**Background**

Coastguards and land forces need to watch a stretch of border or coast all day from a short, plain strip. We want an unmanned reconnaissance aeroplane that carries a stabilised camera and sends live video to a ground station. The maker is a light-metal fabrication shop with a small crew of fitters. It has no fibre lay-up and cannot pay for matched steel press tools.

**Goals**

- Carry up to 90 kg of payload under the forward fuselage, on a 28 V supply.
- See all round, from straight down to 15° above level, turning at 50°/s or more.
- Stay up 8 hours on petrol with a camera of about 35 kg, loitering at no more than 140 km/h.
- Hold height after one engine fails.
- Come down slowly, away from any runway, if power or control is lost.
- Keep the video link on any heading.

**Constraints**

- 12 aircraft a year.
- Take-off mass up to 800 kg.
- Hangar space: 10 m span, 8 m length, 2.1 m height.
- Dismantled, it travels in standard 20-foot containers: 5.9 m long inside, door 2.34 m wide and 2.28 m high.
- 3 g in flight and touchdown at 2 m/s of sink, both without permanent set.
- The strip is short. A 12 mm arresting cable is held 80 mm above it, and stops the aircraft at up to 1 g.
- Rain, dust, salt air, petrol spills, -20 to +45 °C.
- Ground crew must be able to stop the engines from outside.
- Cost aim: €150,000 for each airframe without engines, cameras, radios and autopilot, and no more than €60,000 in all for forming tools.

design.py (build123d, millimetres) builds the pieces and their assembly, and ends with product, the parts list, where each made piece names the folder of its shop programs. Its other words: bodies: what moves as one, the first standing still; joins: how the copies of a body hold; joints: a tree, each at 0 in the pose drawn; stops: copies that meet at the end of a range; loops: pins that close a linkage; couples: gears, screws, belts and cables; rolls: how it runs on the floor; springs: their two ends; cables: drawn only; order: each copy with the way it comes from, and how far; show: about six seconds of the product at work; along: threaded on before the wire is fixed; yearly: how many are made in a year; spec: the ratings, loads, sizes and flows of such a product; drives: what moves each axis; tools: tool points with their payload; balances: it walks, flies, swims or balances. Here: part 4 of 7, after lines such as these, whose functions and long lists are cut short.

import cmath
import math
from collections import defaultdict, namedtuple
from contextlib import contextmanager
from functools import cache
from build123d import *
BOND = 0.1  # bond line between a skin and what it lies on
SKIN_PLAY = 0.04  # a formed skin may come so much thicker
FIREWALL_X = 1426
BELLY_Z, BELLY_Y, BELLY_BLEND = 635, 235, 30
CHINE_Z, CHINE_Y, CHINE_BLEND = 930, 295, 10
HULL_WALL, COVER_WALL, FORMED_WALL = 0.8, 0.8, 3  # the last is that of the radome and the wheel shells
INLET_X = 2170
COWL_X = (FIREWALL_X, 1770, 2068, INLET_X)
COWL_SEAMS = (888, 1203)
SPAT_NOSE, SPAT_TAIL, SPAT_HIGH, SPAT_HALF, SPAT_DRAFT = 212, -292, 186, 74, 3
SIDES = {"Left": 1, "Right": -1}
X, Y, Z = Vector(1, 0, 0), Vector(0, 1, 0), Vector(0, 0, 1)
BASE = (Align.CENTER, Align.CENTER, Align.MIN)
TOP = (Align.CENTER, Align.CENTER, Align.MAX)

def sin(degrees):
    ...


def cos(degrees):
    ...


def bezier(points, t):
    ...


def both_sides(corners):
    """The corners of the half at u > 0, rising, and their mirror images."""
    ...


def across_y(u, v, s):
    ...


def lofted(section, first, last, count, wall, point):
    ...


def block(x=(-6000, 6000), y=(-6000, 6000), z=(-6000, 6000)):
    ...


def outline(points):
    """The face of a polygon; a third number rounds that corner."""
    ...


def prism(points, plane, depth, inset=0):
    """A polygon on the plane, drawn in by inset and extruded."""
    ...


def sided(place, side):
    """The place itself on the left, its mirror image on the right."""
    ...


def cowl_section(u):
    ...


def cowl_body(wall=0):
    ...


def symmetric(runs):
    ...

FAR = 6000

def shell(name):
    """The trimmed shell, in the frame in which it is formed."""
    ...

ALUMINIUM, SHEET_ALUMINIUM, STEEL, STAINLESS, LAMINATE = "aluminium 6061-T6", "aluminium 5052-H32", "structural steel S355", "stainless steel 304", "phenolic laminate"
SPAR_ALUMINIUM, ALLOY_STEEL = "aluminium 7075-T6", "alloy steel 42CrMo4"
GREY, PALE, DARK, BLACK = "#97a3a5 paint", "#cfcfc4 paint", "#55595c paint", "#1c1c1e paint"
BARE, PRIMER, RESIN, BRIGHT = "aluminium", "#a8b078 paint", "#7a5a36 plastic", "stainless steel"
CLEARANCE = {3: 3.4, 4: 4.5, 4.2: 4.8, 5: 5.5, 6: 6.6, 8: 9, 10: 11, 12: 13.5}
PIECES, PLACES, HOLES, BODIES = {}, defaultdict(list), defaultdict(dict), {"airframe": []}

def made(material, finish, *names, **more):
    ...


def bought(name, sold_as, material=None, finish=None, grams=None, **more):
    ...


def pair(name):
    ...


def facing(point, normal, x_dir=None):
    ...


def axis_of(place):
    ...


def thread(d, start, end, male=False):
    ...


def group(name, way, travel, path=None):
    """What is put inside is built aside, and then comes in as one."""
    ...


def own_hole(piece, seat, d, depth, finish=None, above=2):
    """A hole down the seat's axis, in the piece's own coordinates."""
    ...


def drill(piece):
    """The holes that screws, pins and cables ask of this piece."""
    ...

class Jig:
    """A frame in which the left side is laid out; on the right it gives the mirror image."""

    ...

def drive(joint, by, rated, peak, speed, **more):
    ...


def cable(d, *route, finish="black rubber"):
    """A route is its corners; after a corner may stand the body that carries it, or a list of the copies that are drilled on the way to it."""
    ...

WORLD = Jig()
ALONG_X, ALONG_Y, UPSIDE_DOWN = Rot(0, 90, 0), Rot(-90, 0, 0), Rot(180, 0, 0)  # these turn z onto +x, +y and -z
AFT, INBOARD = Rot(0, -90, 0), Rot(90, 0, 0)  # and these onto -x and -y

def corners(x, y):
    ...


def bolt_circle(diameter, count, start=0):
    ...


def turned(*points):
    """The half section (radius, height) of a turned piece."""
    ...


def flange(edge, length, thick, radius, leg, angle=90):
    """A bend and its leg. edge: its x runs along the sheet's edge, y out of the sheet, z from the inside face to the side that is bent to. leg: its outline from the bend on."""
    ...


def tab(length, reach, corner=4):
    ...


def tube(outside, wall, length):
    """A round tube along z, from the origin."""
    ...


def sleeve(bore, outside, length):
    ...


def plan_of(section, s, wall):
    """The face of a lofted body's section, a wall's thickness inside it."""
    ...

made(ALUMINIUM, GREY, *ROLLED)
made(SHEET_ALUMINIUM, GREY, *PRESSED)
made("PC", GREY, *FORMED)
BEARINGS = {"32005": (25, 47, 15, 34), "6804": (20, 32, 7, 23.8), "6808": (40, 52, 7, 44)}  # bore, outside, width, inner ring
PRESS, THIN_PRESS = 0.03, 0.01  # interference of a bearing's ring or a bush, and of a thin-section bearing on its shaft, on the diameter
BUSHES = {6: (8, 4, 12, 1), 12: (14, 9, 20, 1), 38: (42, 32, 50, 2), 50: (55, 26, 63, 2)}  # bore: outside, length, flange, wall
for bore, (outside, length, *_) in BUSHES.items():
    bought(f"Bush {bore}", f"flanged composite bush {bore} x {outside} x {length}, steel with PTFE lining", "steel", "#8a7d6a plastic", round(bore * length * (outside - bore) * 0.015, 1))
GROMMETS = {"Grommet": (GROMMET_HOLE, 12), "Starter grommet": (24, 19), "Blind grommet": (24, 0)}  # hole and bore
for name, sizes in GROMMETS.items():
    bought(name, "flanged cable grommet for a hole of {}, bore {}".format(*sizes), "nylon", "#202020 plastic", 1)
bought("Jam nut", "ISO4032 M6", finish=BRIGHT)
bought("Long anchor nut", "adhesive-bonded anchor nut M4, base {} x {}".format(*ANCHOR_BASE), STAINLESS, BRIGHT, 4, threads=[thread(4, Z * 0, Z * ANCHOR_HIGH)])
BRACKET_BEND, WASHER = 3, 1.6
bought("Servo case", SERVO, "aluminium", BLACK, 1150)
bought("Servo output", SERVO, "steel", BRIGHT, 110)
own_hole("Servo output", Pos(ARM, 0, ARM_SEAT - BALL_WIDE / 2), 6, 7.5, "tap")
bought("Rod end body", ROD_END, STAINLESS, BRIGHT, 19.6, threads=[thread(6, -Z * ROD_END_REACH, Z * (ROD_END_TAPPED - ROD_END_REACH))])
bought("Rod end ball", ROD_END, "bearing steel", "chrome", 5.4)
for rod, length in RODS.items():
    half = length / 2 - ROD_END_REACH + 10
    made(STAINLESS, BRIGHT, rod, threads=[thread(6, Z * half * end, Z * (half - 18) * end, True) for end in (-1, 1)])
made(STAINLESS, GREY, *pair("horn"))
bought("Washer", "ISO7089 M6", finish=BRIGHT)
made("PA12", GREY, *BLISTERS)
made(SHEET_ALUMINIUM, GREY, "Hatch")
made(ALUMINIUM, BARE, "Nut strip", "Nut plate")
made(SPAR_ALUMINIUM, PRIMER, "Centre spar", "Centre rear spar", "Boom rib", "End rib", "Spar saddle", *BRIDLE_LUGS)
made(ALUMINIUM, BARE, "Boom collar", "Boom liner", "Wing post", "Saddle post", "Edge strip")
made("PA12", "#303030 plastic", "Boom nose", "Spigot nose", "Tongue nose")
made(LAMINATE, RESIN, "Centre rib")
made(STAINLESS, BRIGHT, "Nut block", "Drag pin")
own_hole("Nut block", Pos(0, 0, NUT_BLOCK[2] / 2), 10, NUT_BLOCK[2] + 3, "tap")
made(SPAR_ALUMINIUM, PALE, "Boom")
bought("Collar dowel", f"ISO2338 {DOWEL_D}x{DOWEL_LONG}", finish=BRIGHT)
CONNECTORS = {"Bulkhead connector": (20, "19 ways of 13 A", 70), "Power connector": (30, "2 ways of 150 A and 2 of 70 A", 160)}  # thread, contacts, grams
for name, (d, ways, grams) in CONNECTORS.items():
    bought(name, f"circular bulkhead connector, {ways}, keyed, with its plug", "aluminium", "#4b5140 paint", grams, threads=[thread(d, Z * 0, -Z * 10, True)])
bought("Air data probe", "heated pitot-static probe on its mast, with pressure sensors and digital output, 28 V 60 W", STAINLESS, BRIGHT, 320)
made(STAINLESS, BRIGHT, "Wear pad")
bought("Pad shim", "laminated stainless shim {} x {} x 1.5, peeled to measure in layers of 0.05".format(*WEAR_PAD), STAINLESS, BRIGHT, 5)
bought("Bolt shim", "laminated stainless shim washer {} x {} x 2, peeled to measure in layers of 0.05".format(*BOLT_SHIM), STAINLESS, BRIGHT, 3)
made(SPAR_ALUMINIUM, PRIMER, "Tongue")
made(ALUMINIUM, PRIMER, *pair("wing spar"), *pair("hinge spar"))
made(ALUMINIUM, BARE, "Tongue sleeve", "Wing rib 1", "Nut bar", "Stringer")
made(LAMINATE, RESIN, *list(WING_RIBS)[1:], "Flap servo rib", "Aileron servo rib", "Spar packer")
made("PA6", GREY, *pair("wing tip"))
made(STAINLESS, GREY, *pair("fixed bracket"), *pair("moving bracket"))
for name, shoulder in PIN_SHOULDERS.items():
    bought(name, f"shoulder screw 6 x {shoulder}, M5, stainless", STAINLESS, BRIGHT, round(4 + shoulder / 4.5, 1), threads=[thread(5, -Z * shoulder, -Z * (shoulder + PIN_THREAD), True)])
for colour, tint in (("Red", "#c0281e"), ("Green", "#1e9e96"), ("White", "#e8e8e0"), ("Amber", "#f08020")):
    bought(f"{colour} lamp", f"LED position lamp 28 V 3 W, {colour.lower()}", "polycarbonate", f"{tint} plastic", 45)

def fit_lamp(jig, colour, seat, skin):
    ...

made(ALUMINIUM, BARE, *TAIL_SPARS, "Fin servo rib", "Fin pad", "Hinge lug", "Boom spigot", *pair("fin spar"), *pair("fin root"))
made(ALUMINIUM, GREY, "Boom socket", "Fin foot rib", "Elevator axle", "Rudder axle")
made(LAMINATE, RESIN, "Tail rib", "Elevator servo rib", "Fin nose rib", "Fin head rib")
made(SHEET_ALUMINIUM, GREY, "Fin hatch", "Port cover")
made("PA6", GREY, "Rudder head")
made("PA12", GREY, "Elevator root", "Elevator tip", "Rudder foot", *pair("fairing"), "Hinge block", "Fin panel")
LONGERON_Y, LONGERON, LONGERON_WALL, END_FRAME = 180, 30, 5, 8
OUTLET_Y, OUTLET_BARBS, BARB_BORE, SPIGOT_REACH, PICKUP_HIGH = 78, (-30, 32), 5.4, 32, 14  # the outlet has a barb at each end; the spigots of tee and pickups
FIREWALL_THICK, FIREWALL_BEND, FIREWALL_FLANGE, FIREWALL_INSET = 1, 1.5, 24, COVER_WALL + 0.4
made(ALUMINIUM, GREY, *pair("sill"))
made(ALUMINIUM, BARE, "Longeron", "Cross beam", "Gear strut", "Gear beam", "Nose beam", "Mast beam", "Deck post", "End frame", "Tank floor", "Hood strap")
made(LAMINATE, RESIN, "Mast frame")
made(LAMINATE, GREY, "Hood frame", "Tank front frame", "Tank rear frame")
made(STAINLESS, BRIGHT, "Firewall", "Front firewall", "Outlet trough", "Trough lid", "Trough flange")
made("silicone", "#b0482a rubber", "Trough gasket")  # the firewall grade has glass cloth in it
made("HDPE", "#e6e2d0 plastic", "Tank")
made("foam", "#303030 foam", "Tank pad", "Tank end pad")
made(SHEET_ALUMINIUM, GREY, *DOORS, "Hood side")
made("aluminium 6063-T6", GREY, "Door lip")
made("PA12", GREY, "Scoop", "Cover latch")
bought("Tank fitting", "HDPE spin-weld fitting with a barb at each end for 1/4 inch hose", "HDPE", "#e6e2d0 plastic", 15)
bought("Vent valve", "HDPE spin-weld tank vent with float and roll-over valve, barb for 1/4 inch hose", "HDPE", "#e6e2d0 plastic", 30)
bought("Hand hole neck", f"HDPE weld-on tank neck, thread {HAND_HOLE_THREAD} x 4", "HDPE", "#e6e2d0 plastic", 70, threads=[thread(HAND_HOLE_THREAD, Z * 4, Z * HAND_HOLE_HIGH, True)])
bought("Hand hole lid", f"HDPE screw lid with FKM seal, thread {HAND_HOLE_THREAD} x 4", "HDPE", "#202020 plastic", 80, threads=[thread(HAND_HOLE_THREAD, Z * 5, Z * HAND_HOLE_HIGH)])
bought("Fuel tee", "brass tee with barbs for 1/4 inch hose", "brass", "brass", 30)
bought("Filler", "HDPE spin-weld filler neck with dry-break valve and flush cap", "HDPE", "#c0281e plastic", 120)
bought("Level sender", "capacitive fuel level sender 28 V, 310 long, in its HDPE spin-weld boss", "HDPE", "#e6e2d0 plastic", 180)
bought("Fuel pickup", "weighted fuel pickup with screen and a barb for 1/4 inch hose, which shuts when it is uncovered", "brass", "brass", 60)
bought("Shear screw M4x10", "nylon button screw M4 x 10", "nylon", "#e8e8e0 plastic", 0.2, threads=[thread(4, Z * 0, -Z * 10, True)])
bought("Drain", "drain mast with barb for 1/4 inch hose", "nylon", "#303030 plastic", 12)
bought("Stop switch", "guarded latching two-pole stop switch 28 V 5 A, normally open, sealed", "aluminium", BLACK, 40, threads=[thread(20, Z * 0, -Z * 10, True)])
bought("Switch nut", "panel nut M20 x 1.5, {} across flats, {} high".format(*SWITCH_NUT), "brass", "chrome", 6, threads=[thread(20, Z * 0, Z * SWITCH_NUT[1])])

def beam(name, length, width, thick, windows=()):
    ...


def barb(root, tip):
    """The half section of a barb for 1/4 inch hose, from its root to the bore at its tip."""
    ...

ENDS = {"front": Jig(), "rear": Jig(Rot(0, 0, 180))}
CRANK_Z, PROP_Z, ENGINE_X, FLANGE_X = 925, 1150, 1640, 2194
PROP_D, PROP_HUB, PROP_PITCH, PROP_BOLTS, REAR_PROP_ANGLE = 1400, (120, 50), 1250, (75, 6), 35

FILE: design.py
BLADE = ((30, 200, 400, 690, PROP_D / 2), (60, 52, 170, 100, 24), (38, 36, 10, 8, 3))  # control points of radius, chord and thickness
BACKPLATE, CRUSH_PLATE, SPINNER_R, SPINNER_LENGTH, SPINNER_WALL = 10, 8, 100, 150, 2.5
HUB_CAP_R, HUB_CAP_HIGH, HUB_CAP_WALL = 56, 46, 1.2
MOUNTS, MOUNT_ARM, BUFFERS = corners(145, 115), 26, {"Deck buffer": (25, 20, 6, 12)}  # diameter, height, thread, stud
MOUNT_D, MOUNT_SPIGOT, MOUNT_HALVES, SNUBBER = 50, 26, {"Engine buffer": 30, "Rebound buffer": 20}, 4  # a bolt through both halves keeps the engine captive
RING_THICK, FOOT_THICK, FOOT_BOLTS = 6, 4, corners(195, 175)
RING_X, FOOT_X = ENGINE_X - MOUNT_HALVES["Engine buffer"] - RING_THICK, FIREWALL_X + BOND + FIREWALL_THICK
STRUTS, STRUT_D, STRUT_WALL = (((195, 135), (152, 22)), ((155, 175), (42, 132))), 22, 1.5  # on the foot and on the ring
STRUT_RUN, STRUT_RISE = math.dist(*STRUTS[0]), RING_X - FOOT_X - FOOT_THICK
STRUT_LEAN, STRUT_LENGTH = math.degrees(math.atan(STRUT_RUN / STRUT_RISE)), math.hypot(STRUT_RUN, STRUT_RISE)
CYLINDER_X, HEAD_R, PORT = 1750, 275, (1825, 135, 1060)
SILENCER, SILENCER_R, PIPE_D, PIPE_WALL, PIPE_BEND, PIPE_FLANGE = (2016, 975), 45, 32, 1.5, 64, 6
PIPE_CORNERS = [(PORT[0] + 2, 0, PORT[2]), (SILENCER[0] - PORT[2] + SILENCER[1], 0, PORT[2]), (SILENCER[0] - 60 * cos(45), 0, SILENCER[1] + 60 * sin(45))]
OUTLET_TURN, OUTLET_LENGTH, TAIL_PIPE = 183, 165, 75  # the exhaust leaves outside the cowling and its duct
OUTLET = Location((SILENCER[0], 0, SILENCER[1]), (0, OUTLET_TURN, 0))
DUCT_HALF, DUCT_Z = (128, 88), (747, 947)  # the duct's mouth is wider at its floor than at its roof
SHROUD_TUBE, SHROUD_FROM, SPIDER_THICK = (56, 1, 165), 110, 3  # it screens the duct from the rear tail pipe, whose jet draws cooling air through it
INTAKE, THROTTLE_LENGTH = (1680, 0, 1128), 70
FILTER_R, FILTER_NECK, FILTER_LONG, FILTER_INLET = 48, 26, 125, (85, 66)  # the neck leaves 18 of sway over the engine ring; the inlet's place and height
INTAKE_PIPE, ELBOW_R, ELBOW_LEG, ELBOW_WALL, ELBOW_LAP = (50, 1.5, 160), 42, 33, 4, 17  # the front engine breathes from the cold side of its baffle
INTAKE_PIPE_Z = INTAKE[2] + FILTER_INLET[1] + ELBOW_R
ENGINE_PLUG, FUEL_INLET, FIREWALL_PLUG, FUEL_PASS = (ENGINE_X - 12, -95, 905), (ENGINE_X - 12, 95, 905), (-95, 830), (95, 790)
UNION_THREAD, UNION_BARBS = 12, (-36, 30)  # the fuel passes each firewall in steel
POWER_PLUG, ALTERNATOR_PLUG = (150, CRANK_Z), (ENGINE_X - 80, 70, CRANK_Z)
STARTER_AT, STARTER_LONG, STARTER_BOLTS, SOLENOID_Y, SOLENOID_LEAD = (1840, 152, 915), 140, (-45, 45), 48, 9  # the solenoid's lead runs so far over the battery's
BAFFLE_X, BAFFLE_THICK, BAFFLE_GAP, BAFFLE_SEAL, BAFFLE_SCREWS = ENGINE_X + MOUNT_ARM, 1, 13, (26, 2), (110, 87)  # all the cooling air must pass the barrels
RAM_MOUTH, RAM_KNEE, RAM_END, RAM_WIDE, RAM_Z, RAM_OPENING = 1370, 1540, 1680, 200, 575, (1470, 1620, 88)  # the rear engine's air inlet
RAM_WALL, RAM_FLANGE = 3, 12
GRILLE_THICK, GRILLE_RIM, CAP_TABS_X, BOWL_TABS_X, COWL_TAB_THICK, LATCH_X = 2, 14, (1720, 1960), (1560, 1900), 5, 1800
BOWL_MOUTH, LOUVRES, NOSE_LAMP_X = (2005, 96, 150), (1605, 28, 4, -80), 1758
ENGINE = "air-cooled 90 degree V-twin petrol aero engine, 750 cc, 47 kW, fuel injection, with reduction gearbox 2:1"
THROTTLE = "throttle body 42 with brushless servo actuator 28 V 1 A, 2 N m and 4 at peak, and position sensor"
bought("Engine", ENGINE, "aluminium", "#8c8c88 paint", 58000)
bought("Engine shaft", ENGINE, "steel", BRIGHT, 4000, threads=[thread(8, at.position, at.position - Z * 12) for at in bolt_circle(*PROP_BOLTS)])
bought("Throttle body", THROTTLE, "aluminium", BLACK, 900)
bought("Throttle flap", THROTTLE, "brass", "brass", 40)
bought("Alternator", "brushless alternator with regulator and fuse, 28 V 50 A, splined to the crankshaft", "aluminium", BARE, 5200)
bought("Starter", "geared starter with solenoid, 24 V 1.2 kW, 60 N m at the crankshaft", "steel", BLACK, 2800)
for name, high in MOUNT_HALVES.items():
    bought(name, f"{name.split()[0].lower()} half of a centre-bonded rubber mount {MOUNT_D} x {high}, with steel tube for M10", "rubber NR", "black rubber", round(MOUNT_D ** 2 * high / 550))
bought("Air filter", f"clamp-on air filter 60 in a closed canister with a side inlet {INTAKE_PIPE[0]}, with its band", "aluminium", "#7a2020 paint", 400)
bought("Intake elbow", f"silicone hose elbow {INTAKE_PIPE[0]}, 90 degrees, with two bands", "silicone", "#202020 rubber", 130)
bought("Fuel union", f"stainless bulkhead union M{UNION_THREAD} with barbs for 1/4 inch hose", STAINLESS, BRIGHT, 32, threads=[thread(UNION_THREAD, Z * 0, -Z * 12, True)])
bought("Silencer", "stainless silencer 90 x 340, double-walled and lagged, two inlets 32", STAINLESS, BRIGHT, 1900)
bought("Front propeller", f"two-blade wooden tractor propeller {PROP_D} x {PROP_PITCH}", "beech", DARK, 3800)
bought("Rear propeller", f"two-blade wooden pusher propeller {PROP_D} x {PROP_PITCH}", "beech", DARK, 3800)
for name, (d, high, size, stud) in BUFFERS.items():
    bought(name, f"rubber-metal isolator {d} x {high}, stud and tapped hole M{size}", "rubber NR", "black rubber", round(d * d * high / 550),
           threads=[thread(size, Z * 0, -Z * stud, True), thread(size, Z * high, Z * (high - 1.4 * size))])
made(STEEL, BLACK, "Engine ring", "Engine foot", "Engine strut", "Snubbing washer")
made(SHEET_ALUMINIUM, BARE, "Baffle", "Front baffle")
made(ALUMINIUM, BARE, "Intake pipe")
made("silicone", "#b0482a rubber", "Baffle seal")
made(STAINLESS, BRIGHT, "Exhaust pipe", "Exhaust flange", "Tail pipe", "Pipe shroud", "Shroud spider")
made(ALUMINIUM, BARE, "Cowling tab", "Cap spacer", "Backplate", "Front crush plate", "Rear crush plate")
made("PA12", PALE, "Spinner")
made("PA12", GREY, "Duct", "Ram scoop", "Seam latch")
made(SHEET_ALUMINIUM, PALE, "Hub cap")
made(SHEET_ALUMINIUM, DARK, "Inlet rim", "Grille")


def cowl_station(x):
    u = 0.5
    for _ in range(60):
        u += (x - bezier(COWL_X, u)) / 1100
    return u


def cowl_point(x, run, part):
    """On the left half of the cowling: part of the way along its keel (1), lower side (3), upper side (5) or crown (7)."""
    spot = bezier(cowl_section(cowl_station(x))[1][run], part)
    return Vector(x, spot.real, spot.imag)


def on_cowl(x, run, part=None, z=None):
    """A seat on the cowling, at that part of the run or at that height."""
    if z:
        low, high = (cowl_point(x, run, end).Z for end in (0, 1))
        part = (z - low) / (high - low)
    here = cowl_point(x, run, part)
    ahead = cowl_point(x + 0.5, run, part) - cowl_point(x - 0.5, run, part)
    normal = (cowl_point(x, run, part + 0.01) - here).cross(ahead)
    return facing(here, normal, ahead)


def on_flange(run, **where):
    """On both sides: a seat square to the firewall's flange, and how far the cowling has risen over it."""
    x = FOOT_X + 13
    seat = Pos(x - FIREWALL_X, 0, 0) * on_cowl(FIREWALL_X, run, **where)
    rise = max((on_cowl(x + dx, run, **where).position - seat.position).dot(axis_of(seat)) for dx in (-4, 4))
    return [(sided(seat, side), rise) for side in SIDES.values()]


COWL_SCREWS = {"bowl": on_flange(1, part=0.5) + on_flange(3, z=780), "cheeks": on_flange(5, z=975) + on_flange(5, z=1150), "cap": on_flange(7, part=0.15)}


@cache
def make_buffer(name):
    d, high, size, stud = BUFFERS[name]
    with BuildPart() as buffer:
        Cylinder(d / 2, high, align=BASE)
        Cylinder(size / 2, stud, align=TOP)
        with Locations((0, 0, high)):
            Hole(size / 2, 1.4 * size)
    return buffer.part


@cache
def make_engine_buffer(name):
    with BuildPart() as buffer:
        Cylinder(MOUNT_D / 2, MOUNT_HALVES[name], align=BASE)
        if name == "Engine buffer":
            Cylinder(MOUNT_SPIGOT / 2 - 0.05, MOUNT_HALVES[name] + RING_THICK, align=BASE)
        Hole(5.1)
    return buffer.part


@cache
def make_snubbing_washer():
    with BuildPart() as washer:
        Cylinder(MOUNT_D / 2, SNUBBER, align=BASE)
        Hole(CLEARANCE[10] / 2)
    return washer.part


def engine_plate(name, outside, window, thick, *more_windows):
    with BuildPart() as plate:
        with BuildSketch(Plane.YZ):
            RectangleRounded(*outside, 25)
            RectangleRounded(*window, 45, mode=Mode.SUBTRACT)
            for size in more_windows:
                RectangleRounded(*size, 20, mode=Mode.SUBTRACT)
        extrude(amount=thick)
        drill(name)
    return plate.part


@cache
def make_engine_ring():
    return engine_plate("Engine ring", (360, 300), (260, 215), RING_THICK)


@cache
def make_engine_foot():
    """Between the corners, where its struts and bolts are, its sides are only ties."""
    return engine_plate("Engine foot", (440, 400), (350, 310), FOOT_THICK, (400, 200), (240, 360))


@cache
def make_engine_strut():
    with BuildPart() as strut:
        add(Pos(0, 0, -20) * tube(STRUT_D, STRUT_WALL, STRUT_LENGTH + 40))
        for z, keep in ((0, Keep.TOP), (STRUT_LENGTH, Keep.BOTTOM)):
            split(bisect_by=Plane((0, 0, z), z_dir=(-sin(STRUT_LEAN), 0, cos(STRUT_LEAN))), keep=keep)
    return strut.part


@cache
def make_engine():
    """Where it stands in the nose; crankcase, barrels and gearbox"""
    with BuildPart() as engine:
        with BuildSketch(Plane.YZ.offset(ENGINE_X)):
            with Locations((0, CRANK_Z)):
                for y, z in MOUNTS[:2]:
                    SlotCenterPoint((0, 0), (y, z), 52)
        extrude(amount=MOUNT_ARM)
        with BuildSketch(Plane.YZ.offset(STARTER_AT[0])):
            with Locations((STARTER_AT[1] - 25, STARTER_AT[2])):
                RectangleRounded(120, 120, 30)
        extrude(amount=ENGINE_X + 240 - STARTER_AT[0])
        with BuildSketch(Plane.YZ.offset(ENGINE_X)):
            with Locations((0, CRANK_Z)):
                Circle(118)
            with Locations((0, CRANK_Z - 75)):
                RectangleRounded(190, 130, 20)
        extrude(amount=240)
        with BuildSketch(Plane.YZ.offset(ENGINE_X + 240)):
            SlotCenterPoint((0, (CRANK_Z + PROP_Z) / 2), (0, PROP_Z), 156)
        extrude(amount=85)
        with Locations(Pos(ENGINE_X + 325, 0, PROP_Z) * ALONG_X):
            Cone(58, 36, FLANGE_X - ENGINE_X - 360, align=BASE)
        for side in SIDES.values():
            barrel = Location((CYLINDER_X, 0, CRANK_Z), (-45 * side, 0, 0))
            with Locations(barrel):
                Cylinder(46, HEAD_R - 10, align=BASE)
            for r, long, wide, thick in (*((r, 140, 112, 4) for r in range(128, HEAD_R - 40, 12)), (HEAD_R - 40, 124, 96, 40)):
                with BuildSketch(Plane(barrel).offset(r)):
                    RectangleRounded(long, wide, 24)
                extrude(amount=thick)
            with Locations(Pos(PORT[0], side * PORT[1], PORT[2]) * ALONG_X):
                Box(48, 90, 50, align=TOP)
                Hole(14, 30)
        with Locations(Pos(INTAKE) * AFT):
            Box(70, 170, 110, align=TOP)
            Hole(21, 40)
        with Locations(Pos(INTAKE[0] + 55, 0, INTAKE[2])):
            Box(60, 50, 110, align=TOP)
        with Locations(Pos(ENGINE_PLUG) * AFT, Pos(FUEL_INLET) * AFT):
            Cylinder(8, 14, align=TOP)
        with Locations(Pos(FLANGE_X - 35, 0, PROP_Z) * ALONG_X):
            Hole(25.05, 120)
        drill("Engine")
    return engine.part


@cache
def make_engine_shaft():
    with BuildPart() as shaft:
        revolve(turned((0, -154.9), (25, -154.9), (25, -12), (50, -12), (50, 0), (12.5, 0), (12.5, 20), (0, 20)), Axis.Z)
        with PolarLocations(PROP_BOLTS[0] / 2, PROP_BOLTS[1]):
            Hole(4, 12)
    return shaft.part


@cache
def make_alternator():
    with BuildPart() as alternator:
        Cylinder(78, 8, align=BASE)
        Cylinder(58, 105, align=BASE)
        fillet(alternator.edges().sort_by(Axis.Z)[-1], 10)
        with Locations(Pos(0, 0, ENGINE_X - ALTERNATOR_PLUG[0]) * ALONG_Y):
            Cylinder(10, ALTERNATOR_PLUG[1], align=BASE)
        drill("Alternator")
    return alternator.part


@cache
def make_starter():
    """Its flange is z = 0; its pinion works inside the flywheel's housing."""
    with BuildPart() as starter:
        with BuildSketch():
            SlotOverall(114, 64)
        extrude(amount=8)
        Cylinder(32, STARTER_LONG, align=BASE)
        with Locations((0, SOLENOID_Y, 20)):
            Cylinder(18, STARTER_LONG - 40, align=BASE)
        fillet(starter.edges().sort_by(Axis.Z)[-1], 6)
        drill("Starter")
    return starter.part


@cache
def make_baffle(name):
    """One half; it closes the cowling round the crankcase, and is open behind the barrel."""
    with BuildPart() as baffle:
        with BuildSketch(Plane.XZ):
            add(plan_of(cowl_section, cowl_station(BAFFLE_X), BAFFLE_GAP))
            with Locations((0, CRANK_Z)):
                Circle(119, mode=Mode.SUBTRACT)
                with Locations((0, -75)):
                    RectangleRounded(192, 132, 20, mode=Mode.SUBTRACT)
                with Locations(Rot(0, 0, 45) * Pos(215, 0)):
                    RectangleRounded(100, 130, 20, mode=Mode.SUBTRACT)
            with Locations((0, INTAKE[2] + 20)):
                RectangleRounded(88, 108, 4, mode=Mode.SUBTRACT)
            if name == "Front baffle":
                with Locations((0, INTAKE_PIPE_Z)):
                    Circle(INTAKE_PIPE[0] / 2 + 0.3, mode=Mode.SUBTRACT)
            split(bisect_by=Plane.YZ.offset(0.25))
        extrude(amount=BAFFLE_THICK / 2, both=True)
        drill(name)
    return baffle.part


@cache
def make_baffle_seal():
    u = cowl_station(BAFFLE_X + BAFFLE_THICK + BAFFLE_SEAL[1] / 2)
    with BuildPart() as seal:
        with BuildSketch(Plane.XZ):
            add(plan_of(cowl_section, u, COVER_WALL + 0.4))
            add(plan_of(cowl_section, u, BAFFLE_SEAL[0]), mode=Mode.SUBTRACT)
            split(bisect_by=Plane.YZ.offset(0.25))
        extrude(amount=BAFFLE_SEAL[1] / 2, both=True)
    return seal.part


@cache
def make_throttle_body():
    with BuildPart() as body:
        Box(60, 84, 8, align=BASE)
        Cylinder(30, THROTTLE_LENGTH, align=BASE)
        with Locations((-45, 0, 30)):
            Box(50, 46, 36)
        Hole(21)
        with Locations(Pos(0, 0, 30) * ALONG_X):
            Cylinder(4.03, 56, mode=Mode.SUBTRACT)
        drill("Throttle body")
    return body.part


@cache
def make_throttle_flap():
    with BuildPart() as flap:
        Cylinder(20.7, 1.5)
        with Locations(ALONG_X):
            Cylinder(4, 55.9)
    return flap.part


@cache
def make_air_filter():
    """Its inlet looks along -x."""
    r, (along, high) = FILTER_R, FILTER_INLET
    with BuildPart() as air_filter:
        revolve(turned((0, -16), (35, -16), (35, FILTER_NECK), (r, FILTER_NECK + 6), (r, FILTER_LONG, 6), (0, FILTER_LONG)), Axis.Z)
        with Locations(Pos(0, 0, along) * AFT):
            Cylinder(INTAKE_PIPE[0] / 2, high, align=BASE)
            Cylinder(INTAKE_PIPE[0] / 2 - INTAKE_PIPE[1], high, align=BASE, mode=Mode.SUBTRACT)
        with Locations((0, 0, -16)):
            Cylinder(30, FILTER_LONG + 12, align=BASE, mode=Mode.SUBTRACT)
    return air_filter.part


def make_intake_elbow():
    """From the mouth of the filter's inlet, up and then along x. It is stretched over inlet and pipe."""
    with BuildPart() as elbow:
        with BuildLine() as path:
            FilletPolyline((0, 0, -ELBOW_LAP), (0, 0, ELBOW_R), (ELBOW_R + ELBOW_LEG, 0, ELBOW_R), radius=ELBOW_R)
        with BuildSketch(Plane.XY.offset(-ELBOW_LAP)):
            Circle(INTAKE_PIPE[0] / 2 + ELBOW_WALL)
            Circle(INTAKE_PIPE[0] / 2 - 0.6, mode=Mode.SUBTRACT)
        sweep(path=path.wire())
    return elbow.part


def make_intake_pipe():
    with BuildPart() as pipe:
        add(tube(*INTAKE_PIPE))
    return pipe.part


@cache
def make_fuel_union():
    r = UNION_THREAD / 2
    with BuildPart() as union:
        revolve(turned(*barb(-12, UNION_BARBS[0])[::-1], (r, -12), (r, 6), *barb(6, UNION_BARBS[1])), Axis.Z)
        with BuildSketch():
            RegularPolygon(9.5, 6, major_radius=False)
            Circle(BARB_BORE / 2, mode=Mode.SUBTRACT)
        extrude(amount=6)
    return union.part


@cache
def make_silencer():
    with BuildPart() as silencer:
        with Locations(ALONG_Y):
            Cylinder(SILENCER_R, 340)
        fillet(silencer.edges().filter_by(GeomType.CIRCLE), 12)
        for turn, y, long in ((-45, PORT[1], 60), (-45, -PORT[1], 60), (OUTLET_TURN, 0, OUTLET_LENGTH)):
            with Locations(Location((0, y, 0), (0, turn, 0))):
                Cylinder(PIPE_D / 2 + 1, long, align=BASE)
                Cylinder(PIPE_D / 2 - PIPE_WALL, long, align=BASE, mode=Mode.SUBTRACT)
        with Locations(ALONG_Y):
            Cylinder(SILENCER_R - 6, 320, mode=Mode.SUBTRACT)
    return silencer.part


@cache
def make_exhaust_pipe():
    with BuildPart() as pipe:
        with BuildLine() as path:
            FilletPolyline(*PIPE_CORNERS, radius=PIPE_BEND)
        with BuildSketch(Plane(PIPE_CORNERS[0], z_dir=X)):
            Circle(PIPE_D / 2)
            Circle(PIPE_D / 2 - PIPE_WALL, mode=Mode.SUBTRACT)
        sweep(path=path.wire())
    return pipe.part


@cache
def make_tail_pipe():
    with BuildPart() as pipe:
        add(tube(PIPE_D, PIPE_WALL, TAIL_PIPE))
    return pipe.part


def make_pipe_shroud():
    with BuildPart() as shroud:
        add(tube(*SHROUD_TUBE))
    return shroud.part


def make_shroud_spider():
    """It holds the shroud on the silencer's outlet, and lets the air in."""
    with BuildPart() as spider:
        with BuildSketch():
            Circle(PIPE_D / 2 + 4.5)
            with PolarLocations(PIPE_D / 2, 3):
                Rectangle(SHROUD_TUBE[0] - PIPE_D + 6, 12)
            Circle(PIPE_D / 2 + 1.1, mode=Mode.SUBTRACT)
        extrude(amount=-SPIDER_THICK)
    return spider.part


@cache
def make_exhaust_flange():
    with BuildPart() as plate:
        with BuildSketch():
            SlotOverall(92, 48, 90)
            Circle(PIPE_D / 2 + 0.1, mode=Mode.SUBTRACT)
        extrude(amount=PIPE_FLANGE)
        drill("Exhaust flange")
    return plate.part


@cache
def make_propeller(name):
    """The blades lie along y."""
    hand, (hub, thick) = 1 if name.startswith("Front") else -1, PROP_HUB

    def section(u):
        r, wide, deep = (bezier(line, u) for line in BLADE)
        twist = cmath.rect(1, -hand * math.atan(PROP_PITCH / (2 * math.pi * r)) * min(1, 4 * u))
        foil = symmetric([[complex(wide / 2, 0), complex(wide / 2, deep / 3), complex(wide / 4, deep / 2), complex(0, deep / 2)],
                          [complex(0, deep / 2), complex(-wide / 4, deep / 2), complex(-wide / 2, deep / 4), complex(-wide / 2, 0)]])
        return r, [[-p * twist + 0.5j * thick for p in run] for run in foil]

    with BuildPart() as propeller:
        blade = lofted(section, 0, 1, 14, 0, across_y)
        add([blade, blade.rotate(Axis.Z, 180)])
        Cylinder(hub / 2, thick, align=BASE)
        Hole(12.6)
        drill(name)
    return propeller.part


@cache
def make_backplate():
    with BuildPart() as plate:
        with BuildSketch():
            Circle(SPINNER_R - SPINNER_WALL - 0.15)
            Circle(12.6, mode=Mode.SUBTRACT)
            with PolarLocations(72, 4):
                SlotOverall(56, 22, 90, mode=Mode.SUBTRACT)
        extrude(amount=BACKPLATE)
        drill("Backplate")
    return plate.part


@cache
def make_crush_plate(name):
    with BuildPart() as plate:
        Cylinder(50, CRUSH_PLATE, align=BASE)
        drill(name)
    return plate.part


@cache
def make_spinner():
    with BuildPart() as spinner:
        for wall, mode in ((0, Mode.ADD), (SPINNER_WALL, Mode.SUBTRACT)):
            r, tip = SPINNER_R - wall, SPINNER_LENGTH - 1.6 * wall
            with BuildSketch(Plane.XZ):
                with BuildLine():
                    Polyline((0, tip), (0, -2), (r, -2), (r, BACKPLATE + 2))
                    Bezier((r, BACKPLATE + 2), (r - 6, 45), (30 - wall, tip - 6), (0, tip))
                make_face()
            revolve(axis=Axis.Z, mode=mode)
        with BuildSketch(Plane.XZ):
            RectangleRounded(74, 2 * (BACKPLATE + PROP_HUB[1]), 16)
        extrude(amount=SPINNER_R + 5, both=True, mode=Mode.SUBTRACT)
        drill("Spinner")
    return spinner.part


HUB_CAP_CORNER = 30

@cache
def make_hub_cap():
    """Its crown is z = 0."""
    r, wall = HUB_CAP_R - HUB_CAP_WALL, HUB_CAP_WALL
    with BuildPart() as cap:
        revolve(turned((3.3, 0), (r, 0, HUB_CAP_CORNER), (r, HUB_CAP_HIGH), (r + wall, HUB_CAP_HIGH), (r + wall, -wall, HUB_CAP_CORNER + wall), (3.3, -wall)), Axis.Z)
    return cap.part


@cache
def make_cap_spacer():
    return sleeve(CLEARANCE[6], 16, HUB_CAP_HIGH - CRUSH_PLATE)


def cowl_mouth(name):
    """The half that one cheek carries."""
    with BuildPart() as plate:
        with BuildSketch(Plane.XZ):
            add(plan_of(lambda s: (s, cowl_section(1)[1]), 0, 0))
            with BuildSketch(mode=Mode.SUBTRACT):
                add(plan_of(lambda s: (s, cowl_section(1)[1]), 0, GRILLE_RIM))
                if name == "Grille":
                    with Locations((0, PROP_Z)):
                        with GridLocations(24, 0, 17, 1):
                            Rectangle(5, 400, mode=Mode.SUBTRACT)
                        Circle(66, mode=Mode.SUBTRACT)
            with Locations((0, PROP_Z)):
                Circle(58, mode=Mode.SUBTRACT)
            split(bisect_by=Plane.YZ.offset(0.25))
        extrude(amount=GRILLE_THICK / 2, both=True)
    return plate.part


@cache
def make_inlet_rim():
    return cowl_mouth("Inlet rim")


@cache
def make_grille():
    return cowl_mouth("Grille")


def bowl_openings(name):
    """Seen from below, as the bowl lies on its former."""
    x, long, wide = BOWL_MOUTH
    openings = [("AIR MOUTH", outline([(x + u, v, 14) for u, v in ((-long / 2, -0.36 * wide), (long / 2, -wide / 2), (long / 2, wide / 2), (-long / 2, 0.36 * wide))]))]
    first, pitch, count, y = LOUVRES
    slot = lambda x: outline([(x - 7, -y - 45, 6.5), (x + 7, -y - 45, 6.5), (x + 7, 45 - y, 6.5), (x - 7, 45 - y, 6.5)])
    if name.startswith("Front"):
        return openings + [(f"LOUVRE {k + 1}", slot(first + k * pitch)) for k in range(count)]
    near, far, half = RAM_OPENING
    return openings + [("AIR INLET", outline([(near, -half, 14), (far, -half, 14), (far, half, 14), (near, half, 14)]))]


@cache
def make_bowl(name):
    with BuildPart() as bowl:
        add(shell(name))
        for _, opening in bowl_openings(name):
            extrude(opening, CHINE_Z, -Z, mode=Mode.SUBTRACT)
        drill(name)
    return bowl.part


@cache
def make_duct():
    """The cooling air leaves the rear cowling through it."""
    (x, long, _), (foot, head), (low, high) = BOWL_MOUTH, DUCT_HALF, DUCT_Z
    with BuildPart() as duct:
        for wall, mode in ((0, Mode.ADD), (4, Mode.SUBTRACT)):
            with BuildSketch(Plane.YZ.offset(x + long / 2 + 8)):
                add(outline(both_sides([(foot, low, 14), (head, high, 50)])))
                if wall:
                    offset(amount=-wall)
            extrude(amount=-230, mode=mode)
        add(cowl_body(-BOND), mode=Mode.SUBTRACT)
        with Locations((OUTLET * Pos(0, 0, OUTLET_LENGTH + 60)).position):
            Cylinder(42, 30, mode=Mode.SUBTRACT)
    return duct.part


@cache
def make_ram_scoop():
    """Under the rear bowl, to which its flange is bonded; its mouth looks forward and takes 0.4 kg of air a second at 36 m/s."""
    top, half = BELLY_Z + 40, RAM_WIDE / 2 + RAM_FLANGE

    def body(wall):
        flank = [(RAM_MOUTH - wall, RAM_Z + wall), (RAM_KNEE - wall / 3, RAM_Z + wall, 150 - wall), (RAM_END - 1.7 * wall, top), (RAM_MOUTH - wall, top)]
        solid = prism(flank, Plane.XZ.offset(wall - RAM_WIDE / 2), RAM_WIDE - 2 * wall)
        return solid.fillet(12 - wall, [edge for edge in solid.edges() if abs(edge.center().Y) > 1 and edge.center().X > RAM_MOUTH and edge.center().Z < top - 1])

    with BuildPart() as scoop:
        add([body(0), cowl_body(-BOND - RAM_WALL) & block(x=(FIREWALL_X + 30, RAM_END + 4), y=(-half, half), z=(0, top + 20))])
        add(body(RAM_WALL) & block(x=(0, RAM_OPENING[1] + 5)), mode=Mode.SUBTRACT)
        add([cowl_body(-BOND), block(x=(0, FIREWALL_X + 1), z=(BELLY_Z - 0.5, FAR))], mode=Mode.SUBTRACT)
    return scoop.part


@cache
def make_cowling_tab():
    """Bonded inside a cheek's edge; the cap or the bowl is screwed to it."""
    with BuildPart() as cowling_tab:
        with BuildSketch():
            RectangleRounded(24, 50, 5)
        extrude(amount=-COWL_TAB_THICK)
        drill("Cowling tab")
    return cowling_tab.part


@cache
def make_seam_latch():
    with BuildPart() as latch:
        with BuildSketch():
            SlotOverall(130, 20)
        extrude(amount=5)
        fillet(latch.edges().group_by(Axis.Z)[-1], 3)
    return latch.part


def fit_power_unit(which, frame):
    end, name = ENDS[which], f"{which} propeller"
    crank = end * Pos(0, 0, CRANK_Z)
    with group(f"{which} firewall", end.way(X), 40):
        firewall = end.fit("Front firewall" if which == "front" else "Firewall", Pos(FIREWALL_X + BOND, 0, 0))
        end.clinch_nuts([seat * Pos(0, 0, -FIREWALL_INSET - FIREWALL_THICK) * UPSIDE_DOWN for seats in COWL_SCREWS.values() for seat, _ in seats], firewall)
    union = Pos(FOOT_X, *FUEL_PASS) * ALONG_X
    end.hole(firewall, union, UNION_THREAD + 0.5, 3)
    end.hole(frame, union, UNION_THREAD, END_FRAME + 4, "tap")
    end.fit("Fuel union", union, X, 50)
    for (connector, (d, *_)), spot in zip(CONNECTORS.items(), (FIREWALL_PLUG, POWER_PLUG)):
        plug = Pos(FOOT_X, *spot) * ALONG_X
        end.hole(firewall, plug, d + 0.5, 3)
        end.hole(frame, plug, d, END_FRAME + 4, "tap")
        end.fit(connector, plug, X, 30)
    hub = end * Pos(FLANGE_X, 0, PROP_Z) * ALONG_X * Rot(0, 0, 0 if which == "front" else REAR_PROP_ANGLE)
    with group(f"{which} power unit", end.way(X), 100):
        engine, shaft = end.unit([("Engine", Location(), "airframe"), ("Engine shaft", end.frame.inverse() * hub.frame, name)])
        starter = end.fit("Starter", Pos(STARTER_AT) * AFT, Y, 100)
        end.screws("Cap screw", 8, 25, [Pos(STARTER_AT) * AFT * Pos(x, 0, 8) for x in STARTER_BOLTS], [starter], engine, grip=8)
        baffles = []
        for half in (Jig(end.frame, side) for side in SIDES.values()):
            heads = [Pos(ENGINE_X, BAFFLE_SCREWS[0], CRANK_Z + way * BAFFLE_SCREWS[1]) * AFT for way in (-1, 1)]
            with group(f"{which} {half.hand} baffle", half.way(Y), 220):
                baffles.append(half.fit("Front baffle" if which == "front" else "Baffle", Pos(BAFFLE_X + BAFFLE_THICK / 2, 0, 0) * Rot(0, 0, 90)))
                half.clinch_nuts([head * Pos(0, 0, -MOUNT_ARM - BAFFLE_THICK) * UPSIDE_DOWN for head in heads], baffles[-1])
                half.fit("Baffle seal", Pos(BAFFLE_X + BAFFLE_THICK + BAFFLE_SEAL[1] / 2, 0, 0) * Rot(0, 0, 90), X, 10, glue=baffles[-1])
                leads = Pos(BAFFLE_X, STARTER_AT[1] + SOLENOID_Y, STARTER_AT[2] + SOLENOID_LEAD / 4) * AFT
                half.hole(baffles[-1], leads, GROMMETS["Starter grommet"][0], 3)
                half.fit("Starter grommet" if half.side > 0 else "Blind grommet", leads, -X, 10, glue=baffles[-1])
            half.screws("Cap screw", 4, 30, heads, [engine])
        back = Pos(ENGINE_X, 0, CRANK_Z) * AFT
        alternator = end.fit("Alternator", back, -X, 30)
        end.screws("Cap screw", 8, 25, [back * at * Pos(0, 0, 8) for at in bolt_circle(136, 3)], [alternator], engine, grip=8)
        intake, flap = Pos(INTAKE) * AFT * Rot(0, 0, 180), f"{which} throttle"
        throttle = end.unit([("Throttle body", intake, "airframe"), ("Throttle flap", intake * Pos(0, 0, 30) * Rot(40, 0, 0), flap)], -X, 30)
        end.screws("Button screw", 6, 20, [intake * Pos(22, y, 8) for y in (-34, 34)], throttle[:1], engine, grip=8)
        (end * intake).hinge(flap, "airframe", (0, 0, 30), X, (-36, 44))
        drive(flap, throttle, 2, 4, 90)
        with group(f"{which} intake", end.way(-X), 100):
            air_filter = end.fit("Air filter", intake * Pos(0, 0, THROTTLE_LENGTH), clamp=throttle[0])
            if which == "front":
                mouth = Pos(INTAKE[0] - THROTTLE_LENGTH - FILTER_INLET[0], 0, INTAKE[2] + FILTER_INLET[1])
                elbow = end.fit("Intake elbow", mouth, Z, 30, clamp=air_filter)
                end.fit("Intake pipe", mouth * Pos(ELBOW_R + ELBOW_LEG - ELBOW_LAP, 0, ELBOW_R) * ALONG_X, X, 30, press=elbow)
        ports = [Pos(PORT[0], side * PORT[1], PORT[2]) * ALONG_X for side in SIDES.values()]
        with group(f"{which} exhaust", end.way(X), 250):
            silencer = end.fit("Silencer", Pos(SILENCER[0], 0, SILENCER[1]))
            pipes = end.fit_all("Exhaust pipe", [Pos(0, port.position.Y, 0) for port in ports], (-1, 0, 1), 20, weld=silencer)
            end.fit("Tail pipe", OUTLET * Pos(0, 0, OUTLET_LENGTH), axis_of(OUTLET), 20, weld=silencer)
            if which == "rear":
                spider = end.fit("Shroud spider", OUTLET * Pos(0, 0, SHROUD_FROM), axis_of(OUTLET), 150, weld=silencer)
                end.fit("Pipe shroud", OUTLET * Pos(0, 0, SHROUD_FROM), axis_of(OUTLET), 150, weld=spider)
            flanges = [end.fit("Exhaust flange", port, -X, 20, weld=pipe) for port, pipe in zip(ports, pipes)]
        for port, plate in zip(ports, flanges):
            end.screws("Cap screw", 8, 25, [port * Pos(0, y, PIPE_FLANGE) for y in (-32, 32)], [plate], engine, grip=PIPE_FLANGE)
        seats = [Pos(ENGINE_X, y, z) * AFT for y, z in MOUNTS]
        crank.fit_all("Engine buffer", seats, -X, 30)
        with group(f"{which} truss", end.way(-X), 250):
            foot = crank.fit("Engine foot", Pos(FOOT_X, 0, 0))
            lines = [(Vector(FOOT_X + FOOT_THICK, a * low[0], b * low[1]), Vector(RING_X, a * high[0], b * high[1])) for low, high in STRUTS for a, b in corners(1, 1)]
            struts = crank.fit_all("Engine strut", [facing(low, high - low, (high - low) * (high - low).X / STRUT_LENGTH ** 2 - X) for low, high in lines], X, 20, weld=foot)
            ring = crank.fit("Engine ring", Pos(RING_X, 0, 0), X, 20, weld=struts)
        rebound, washer = ([seat * Pos(0, 0, ENGINE_X - RING_X + z) for seat in seats] for z in (0, MOUNT_HALVES["Rebound buffer"]))
        for seat in rebound:
            crank.hole(ring, seat, MOUNT_SPIGOT, RING_THICK + 1)
        crank.fit_all("Rebound buffer", rebound, -X, 30)
        crank.fit_all("Snubbing washer", washer, -X, 30)
        crank.screws("Cap screw", 10, 80, [seat * Pos(0, 0, SNUBBER) for seat in washer], [], engine, grip=sum(MOUNT_HALVES.values()) + RING_THICK + SNUBBER)
    grip = FOOT_X + FOOT_THICK - FIREWALL_X + END_FRAME
    crank.screws("Cap screw", 10, 30, [Pos(FIREWALL_X - END_FRAME, y, z) * AFT for y, z in FOOT_BOLTS], [frame, firewall, foot], nut_at=grip)
    hub.hinge(name, "airframe", (0, 0, 0), Z)
    drive(name, (engine, shaft), 150, 170, 18000)
    start, out = end.point(FOOT_X + 40, *FIREWALL_PLUG), end.point(FOOT_X + 62, *FIREWALL_PLUG)
    cable(6, start, out, end.point(1590, *ENGINE_PLUG[1:]), end.point(ENGINE_PLUG))
    power = [end.point(FOOT_X + run, *POWER_PLUG) for run in (40, 75)]
    cable(11, *power, end.point(ALTERNATOR_PLUG) + end.way(Y) * 45, end.point(ALTERNATOR_PLUG))
    to_solenoid = lambda up: [end.point(x, STARTER_AT[1] + SOLENOID_Y, STARTER_AT[2] + up) for x in (1580, STARTER_AT[0] - STARTER_LONG + 20)]
    rise = lambda z, y=FIREWALL_PLUG[0]: end.point(FOOT_X + 62, y, z)
    cable(13, *power, *to_solenoid(0))
    cable(4, start, out, rise(POWER_PLUG[1] + 20), rise(POWER_PLUG[1] + 20, POWER_PLUG[0] - 10), *to_solenoid(SOLENOID_LEAD))
    z = INTAKE[2] + 55
    cable(4, start, out, rise(z), *(end.point(INTAKE[0] - 30, y, z) for y in (FIREWALL_PLUG[0], -23)))
    return baffles, hub.of(name)


def fit_propeller(which, hub):
    front = which == "front"
    plates = [hub.fit("Backplate", way=Z, travel=40)] if front else []
    z = BACKPLATE * front
    plates.append(hub.fit(f"{which.title()} propeller", Pos(0, 0, z), Z, 40))
    plates.append(hub.fit(f"{which.title()} crush plate", Pos(0, 0, z + PROP_HUB[1]), Z, 20))
    hub.screws("Cap screw", 8, 70 + z, [at * Pos(0, 0, z + PROP_HUB[1] + CRUSH_PLATE) for at in bolt_circle(*PROP_BOLTS)], plates)
    if front:
        spinner = hub.fit("Spinner", way=Z, travel=100)
        hub.screws("Button screw", 4, 12, [at * Pos(0, 0, BACKPLATE / 2) * ALONG_X for at in bolt_circle(2 * SPINNER_R, 4, 45)], [spinner], plates[0])
    else:
        hub.fit("Cap spacer", Pos(0, 0, PROP_HUB[1] + CRUSH_PLATE), Z, 20)
        hub.fit("Hub cap", Pos(0, 0, PROP_HUB[1] + HUB_CAP_HIGH) * UPSIDE_DOWN, Z, 50)
        hub.screws("Cap screw", 6, 50, [Pos(0, 0, PROP_HUB[1] + HUB_CAP_HIGH + HUB_CAP_WALL)], [], plates[-1])


def fit_cowling(which, baffles):
    """With the propeller on, the cap comes off upward, the bowl downward and the cheeks sideways."""
    end, front = ENDS[which], which == "front"
    to_firewall = lambda part, shells: end.screws("Button screw", 4, 8, [seat * Pos(0, 0, rise) for seat, rise in COWL_SCREWS[part]], shells)
    cheeks, tabs = [], defaultdict(list)
    for hand, side in SIDES.items():
        with group(f"{which} {hand} cheek", end.way(Y * side), 300):
            cheeks.append(end.shell(f"{hand} cheek"))
            end.fit("Inlet rim" if front else "Grille", Pos(INLET_X + 1.5 * BOND + GRILLE_THICK / 2, 0, 0) * Rot(0, 0, 90 * side), X, 20, weld=cheeks[-1])
            for part, run, z, stations, way in (("cap", 5, COWL_SEAMS[1] - 1, CAP_TABS_X, side), ("bowl", 3, COWL_SEAMS[0], BOWL_TABS_X, -side)):
                for seat in (sided(on_cowl(x, run, z=z), side) for x in stations):
                    seat *= Rot(0, 0, 90 - 90 * way)
                    tabs[part].append((end.fit("Cowling tab", seat * Pos(0, 0, -COVER_WALL - 0.15), -axis_of(seat), 20, glue=cheeks[-1]), seat * Pos(0, -15, 0)))
    to_firewall("cheeks", cheeks)
    with group(f"{which} bowl", -Z, 130):
        bowl = end.shell(f"{which.title()} bowl")
        for seat in (sided(on_cowl(LATCH_X, 3, z=COWL_SEAMS[0]), side) for side in SIDES.values()):
            end.fit("Seam latch", seat * Pos(0, 0, BOND), axis_of(seat), 20, glue=bowl)
        if front:
            seat = on_cowl(NOSE_LAMP_X, 1, 0.1)
            lamp = fit_lamp(end, "Amber", seat, bowl)
            turn, x = (seat * Pos(0, 0, -50)).position, FOOT_X + 62
            cable(4, end.point(FOOT_X + 40, *FIREWALL_PLUG), end.point(x, *FIREWALL_PLUG), Vector(x, turn.Y, FIREWALL_PLUG[1]), Vector(x, turn.Y, turn.Z), turn, baffles, lamp)
        else:
            end.fit("Duct", way=(1, 0, -1), travel=60, glue=bowl)
            end.fit("Ram scoop", way=-Z, travel=60, glue=bowl)
    with group(f"{which} cap", Z, 250):
        caps = [end.shell("Cowling cap" if front else "Left cap half")]
        if not front:
            caps.append(end.shell("Right cap half", 250, weld=caps[0]))
    for part, shells in (("bowl", [bowl]), ("cap", caps)):
        to_firewall(part, shells)
        for cowling_tab, seat in tabs[part]:
            end.screws("Button screw", 4, 10, [seat], shells, cowling_tab)


# ---------------------------------------------------------------- wheels, main gear and hook
TYRES = {"Main tyre": (310, 100), "Nose tyre": (240, 76)}
RIM_SEAT, RIM_FLANGE, RIM_HALF, RIM_WEB, RIM_DISH, RIM_BOLTS = 63.5, 72, 33, 12, 52, 86  # a rim of 5 inches
HUB_R, HUB_COLLAR, VALVE_SEAT = 29, (32, 4), Location((52, 0, 20), (0, -55, 0))  # the hub centres both halves of the rim
AXLE_D, BEAD_R = 25, RIM_SEAT - 1.5  # the tyre's beads are stretched onto the rim
BEARING_GAP, SPACER_D = 2 * (RIM_HALF - BEARINGS["32005"][2]), 32
# Each wheel's shim is peeled until the clamped bearings float by 0.02 to 0.1: it comes to between 1.05 and 1.7, as the rings and their press fall out.
WHEEL_FLOAT, SPACER_LONG = 0.05, BEARING_GAP - 1
CONE_GAP, CONE_FACE = BEARING_GAP + WHEEL_FLOAT, RIM_HALF + WHEEL_FLOAT / 2
BOW_X, BOW_RAKE, BOW_DROP, BOW_Y, BOW_R, BOW_FOOT, BOW_WIDE, BOW_THICK = -651, 6, 462, 587, 390, 45, 90, 22
WHEEL_Y, WHEEL_Z, AXLE_FLANGE, AXLE_BOLTS = 670, TYRES["Main tyre"][0] / 2, (72, 10), 52
BOW_PLACE = Location((BOW_X, 0, WHEEL_Z + BOW_DROP * cos(BOW_RAKE)), (0, BOW_RAKE, 0))
LEG_FACE_Y, BOW_PAD_Y, BOW_PAD, SADDLE_THICK = BOW_Y + BOW_THICK / 2, 135, (134, 56), 12
BOW_BOLTS = {-53: 60, 53: 70}  # place and length; they stand beside the bow, which has no hole there
BOW_PAD_HIGH = (BELLY_Z - BOW_PLACE.position.Z) / cos(BOW_RAKE) - BOW_THICK / 2
AXLE_PLACE = Pos((BOW_PLACE * Pos(0, 0, -BOW_DROP)).position)
SPAT_PLACE = AXLE_PLACE * Pos(0, LEG_FACE_Y + SKIN_PLAY + SPAT_HALF * cos(SPAT_DRAFT), 15) * Rot(SPAT_DRAFT, 0, 0)
STAY_THICK, STAY_UP, STAY_Y, STAY_SHANK, SPAT_PLATE = 2, 14, 743.2, 54, (76, 24, 6)
STAY_DEPTH = FORMED_WALL + SKIN_PLAY + BOND + STAY_THICK
HOOK_PIVOT, HOOK_TIP, HOOK_D, HOOK_LUG, HOOK_ANCHOR, HOOK_DROP = (-565, 440), (-1255, 520), 14, (-45, 22), (-482, 606), 40
PYLON_SPAN, PYLON_Y, PYLON_THICK, HOOK_LEVER_THICK, PYLON_BASE = (-595, -450), 20, 5, 10, (155, 104, 10)
HOOK_HUB_D, HOOK_PLAY, CLEVIS_CHEEK = 22, 0.5, 5  # the play is a side
# Shoulder, its length, thread, its length, head and its height. Each nut seats on the shoulder, so it can't pinch the hook or the actuator.
HOOK_PINS = {"Hook pin": (12, 2 * (PYLON_Y + PYLON_THICK), 10, 16, 18, 9), "Clevis pin": (8, HOOK_LEVER_THICK + 2 * CLEVIS_CHEEK, 6, 11, 13, 5.5)}
HOOK_BUSH = BUSHES[HOOK_PINS["Hook pin"][0]]
HOOK_HUB_HALF = PYLON_Y - HOOK_PLAY - HOOK_BUSH[3]
HOOK_RISE = math.degrees(math.atan2(HOOK_TIP[1] - HOOK_PIVOT[1], HOOK_PIVOT[0] - HOOK_TIP[0]))
HOOK_REACH = math.dist(HOOK_PIVOT, HOOK_TIP)
SHANK_START, SHOE_NECK = 70, 100
SHANK_LENGTH = round(HOOK_REACH) - SHANK_START - SHOE_NECK
ACTUATOR_EYE = complex(*HOOK_PIVOT) + complex(*HOOK_LUG) * cmath.rect(1, math.radians(-HOOK_RISE))
ACTUATOR_LENGTH = abs(ACTUATOR_EYE - complex(*HOOK_ANCHOR))
# The actuator holds the hook down with a steady force and gives way as it rides the runway; its brake closes only when the hook is stowed.
ACTUATOR = "back-drivable brushless linear actuator with ball screw and force control, 28 V 2 A, 300 N and 450 at peak, stroke 40, with brake and limit switches"
made(ALUMINIUM, PALE, "Rim half", "Wheel hub", "Bow pad")
made(ALLOY_STEEL, PALE, "Main bow", "Main axle", "Hook lever", "Hook hub", "Hook", "Hook shoe")
made(STAINLESS, BRIGHT, "Axle cap", "Bearing spacer", "Spat stay", "Spat plate")
made(STEEL, PALE, "Saddle", "Pylon", "Pylon base")
for name in pair("spat"):
    PIECES[name]["finish"] = PALE
    PIECES[name]["inside"] = BLACK
for name, (d, wide) in TYRES.items():
    bought(name, f"aircraft tyre with tube, {d} x {wide}, for a split rim of {2 * RIM_SEAT:g}", "rubber NR", "black rubber", round(d * wide / 13.5, -1))
bought("Bearing shim", f"laminated stainless shim {AXLE_D} x {SPACER_D} x 2, peeled to measure in layers of 0.05", STAINLESS, BRIGHT, 2.5)
for name, (d, shoulder, size, threaded, *_) in HOOK_PINS.items():
    bought(name, f"shoulder screw ISO 7379 {d} x {shoulder}, M{size}, 12.9", "steel", "blackened steel", round(d * d * (shoulder + 28) / 160), threads=[thread(size, -Z * shoulder, -Z * (shoulder + threaded), True)])
bought("Actuator body", ACTUATOR, "aluminium", DARK, 520)
bought("Actuator rod", ACTUATOR, STAINLESS, BRIGHT, 90)
for at in bolt_circle(RIM_BOLTS, 6):
    own_hole("Rim half", at * Pos(0, 0, RIM_WEB), 12, RIM_WEB + 1)
own_hole("Rim half", VALVE_SEAT, 8, 22)  # for the tube's valve


@cache
def make_tyre(name):
    r, half, bead = TYRES[name][0] / 2, TYRES[name][1] / 2, RIM_HALF - 6
    with BuildPart() as tyre:
        with BuildSketch(Plane.XZ):
            with BuildLine():
                Polyline((RIM_FLANGE + 1, bead), (BEAD_R, bead), (BEAD_R, -bead), (RIM_FLANGE + 1, -bead))
                Spline((RIM_FLANGE + 1, -bead), (0.7 * r + 6, -half), (r - 0.24 * half, -0.62 * half), (r, 0), (r - 0.24 * half, 0.62 * half), (0.7 * r + 6, half), (RIM_FLANGE + 1, bead))
            make_face()
            with Locations(*((r, z * half) for z in (-0.25, 0.25))):
                Rectangle(10, 3, mode=Mode.SUBTRACT)
        revolve(axis=Axis.Z)
    return tyre.part

@cache
def make_rim_half():
    collar, deep = HUB_COLLAR[0] + 0.3, HUB_COLLAR[1]
    with BuildPart() as rim:
        revolve(turned((collar, 0), (RIM_SEAT - 2, 0), (RIM_SEAT, 4), (RIM_SEAT, RIM_HALF - 6), (RIM_FLANGE, RIM_HALF - 6), (RIM_FLANGE, RIM_HALF - 2), (RIM_FLANGE - 2, RIM_HALF),
                       (RIM_DISH + 5, RIM_HALF), (RIM_DISH, RIM_WEB), (HUB_R + 0.5, RIM_WEB), (HUB_R, RIM_WEB - 0.5), (HUB_R, deep), (collar, deep)), Axis.Z)
        drill("Rim half")
    return rim.part


@cache
def make_wheel_hub():
    seat, r, (collar, deep) = (BEARINGS["32005"][1] - PRESS) / 2, HUB_R - 0.03, HUB_COLLAR
    half = [(collar, deep), (r, deep), (r, RIM_HALF - 1), (r - 1, RIM_HALF), (seat + 0.5, RIM_HALF), (seat, RIM_HALF - 0.5), (seat, BEARING_GAP / 2), (20.5, BEARING_GAP / 2)]
    with BuildPart() as hub:
        revolve(turned(*half, *((radius, -z) for radius, z in reversed(half))), Axis.Z)
    return hub.part


@cache
def make_bearing_spacer():
    return sleeve(AXLE_D + 0.3, SPACER_D, SPACER_LONG)


@cache
def make_bearing_shim():
    with BuildPart() as shim:
        add(tube(SPACER_D, (SPACER_D - AXLE_D - 0.3) / 2, CONE_GAP - SPACER_LONG))
    return shim.part


@cache
def make_axle_cap():
    return sleeve(CLEARANCE[10], SPACER_D, STAY_Y - STAY_THICK - WHEEL_Y - CONE_FACE)


@cache
def make_main_axle():
    r, (d, thick), shoulder = AXLE_D / 2 - 0.01, AXLE_FLANGE, WHEEL_Y - CONE_FACE - LEG_FACE_Y
    end = shoulder + 2 * RIM_HALF - 0.5
    with BuildPart() as axle:
        revolve(turned((0, 0), (d / 2 - 0.5, 0), (d / 2, 0.5), (d / 2, thick), (18, thick), (SPACER_D / 2, thick + 12), (SPACER_D / 2, shoulder), (r, shoulder), (r, end - 1), (r - 1, end), (0, end)), Axis.Z)
        drill("Main axle")
    return axle.part


BOW_CORNERS = [(0, y * BOW_Y, -z * (BOW_DROP + BOW_FOOT)) for y, z in ((-1, 1), (-1, 0), (1, 0), (1, 1))]


def bent_bar(points, radius, wide, thick):
    """A flat bar along a line in the plane x = 0, starting upright."""
    with BuildLine() as path:
        FilletPolyline(*points, radius=radius)
    with BuildSketch(Plane(points[0])) as section:
        Rectangle(wide, thick)
    return Solid.sweep(section.sketch.face(), path.wire())


@cache
def make_main_bow():
    with BuildPart() as bow:
        add(bent_bar(BOW_CORNERS, BOW_R, BOW_WIDE, BOW_THICK))
        drill("Main bow")
    return bow.part


@cache
def make_bow_pad():
    with BuildPart() as pad:
        Box(*BOW_PAD, 2 * BOW_PAD_HIGH, align=BASE)
        split(bisect_by=Plane((0, 0, BOW_PAD_HIGH), z_dir=(-sin(BOW_RAKE), 0, cos(BOW_RAKE))), keep=Keep.BOTTOM)
        drill("Bow pad")
    return pad.part


@cache
def make_saddle():
    return beam("Saddle", *BOW_PAD, SADDLE_THICK)


@cache
def make_spat_plate():
    return beam("Spat plate", *SPAT_PLATE)


@cache
def make_spat_stay():
    """Its x points up, and its outer face is z = 0."""
    with BuildPart() as stay:
        with BuildSketch():
            add(outline([(STAY_UP, -15), (STAY_UP, 15), (-22, 15, 8), (-22, -15, 8)]))
        extrude(amount=-STAY_THICK)
        add(flange(facing((STAY_UP, -15, -STAY_THICK), -Z, Y), 30, STAY_THICK, BRACKET_BEND, tab(30, 30, 8), 2 * SPAT_DRAFT))
        drill("Spat stay")
    return stay.part


@cache
def make_pylon():
    (x, z), (aft, front), top = HOOK_PIVOT, PYLON_SPAN, BELLY_Z - PYLON_BASE[2]
    with BuildPart() as pylon:
        with BuildSketch(Plane.XZ):
            add(outline([(aft, top), (aft, top - 12), (x - 19, z - 20, 16), (x + 14, z - 20, 16), (front, top - 30), (front, top)]))
            add(outline([(aft + 22, top - 20, 6), (x - 1, z + 18, 4), (front - 52, top - 42, 6), (front - 59, top - 20, 6)]), mode=Mode.SUBTRACT)
        extrude(amount=PYLON_THICK / 2, both=True)
        drill("Pylon")
    return pylon.part


@cache
def make_pylon_base():
    return beam("Pylon base", *PYLON_BASE)


@cache
def make_hook_lever():
    u, v = HOOK_LUG
    with BuildPart() as lever:
        with BuildSketch(Plane.XZ):
            add(outline([(20, -20, 17), (20, 20, 17), (u + 24, 18, 8), (u + 8, v + 12, 8), (u - 14, v + 12, 8), (-SHANK_START, 10), (-SHANK_START, -10), (-15, -20)]))
            Circle(HOOK_HUB_D / 2 + 0.1, mode=Mode.SUBTRACT)
        extrude(amount=HOOK_LEVER_THICK / 2, both=True)
        drill("Hook lever")
    return lever.part


@cache
def make_hook_hub():
    """It runs on its pin in two dry bushes."""
    return sleeve(HOOK_BUSH[0], HOOK_HUB_D, 2 * HOOK_HUB_HALF)


def make_hook_pin(name):
    d, shoulder, size, threaded, head, high = HOOK_PINS[name]
    r, end = d / 2 - 0.015, -shoulder - threaded
    with BuildPart() as pin:
        revolve(turned((0, high), (head / 2, high), (head / 2, 0), (r, 0), (r, -shoulder), (size / 2, -shoulder), (size / 2, end + 1), (size / 2 - 1, end), (0, end)), Axis.Z)
        with BuildSketch(Plane.XY.offset(high)):
            RegularPolygon(d / 4, 6, major_radius=False)
        extrude(amount=-0.55 * high, mode=Mode.SUBTRACT)
    return pin.part


@cache
def make_hook():
    with BuildPart() as hook:
        Cylinder(HOOK_D / 2, SHANK_LENGTH, align=BASE)
    return hook.part


@cache
def make_hook_shoe():
    """About its throat, which lies on the shank's line: the wire pulls the shank and doesn't bend it."""
    r = HOOK_D / 2
    with BuildPart() as shoe:
        with BuildSketch(Plane.XZ):
            add(outline([(SHOE_NECK, -r), (SHOE_NECK, r), (15, 44, 30), (-46, 44, 40), (-46, -36, 34), (26, -50, 2), (-12, -14, 14), (-12, 12, 12), (22, 12, 20)]))
        extrude(amount=r, both=True)
    return shoe.part


@cache
def make_actuator_body():
    """From its eye along z."""
    with BuildPart() as body:
        with Locations(ALONG_Y):
            Cylinder(11, 2 * (PYLON_Y - HOOK_PLAY))
        with Locations((0, 0, 8)):
            Cylinder(15, 133, align=BASE)
        with Locations((0, 0, 141)):
            Hole(6.03, 110)
        with Locations(ALONG_Y):
            Hole(HOOK_PINS["Hook pin"][0] / 2 + 0.03)
    return body.part


@cache
def make_actuator_rod():
    with BuildPart() as rod:
        with Locations(Pos(0, 0, ACTUATOR_LENGTH + 9)):
            Box(18, HOOK_LEVER_THICK + 2 * CLEVIS_CHEEK, 45, align=TOP)
            Cylinder(6, ACTUATOR_LENGTH - 31, align=TOP)
        with Locations(Pos(0, 0, ACTUATOR_LENGTH)):
            Box(20, HOOK_LEVER_THICK + 0.4, 60, mode=Mode.SUBTRACT)
            Cylinder(4, 30, rotation=(90, 0, 0), mode=Mode.SUBTRACT)
    return rod.part
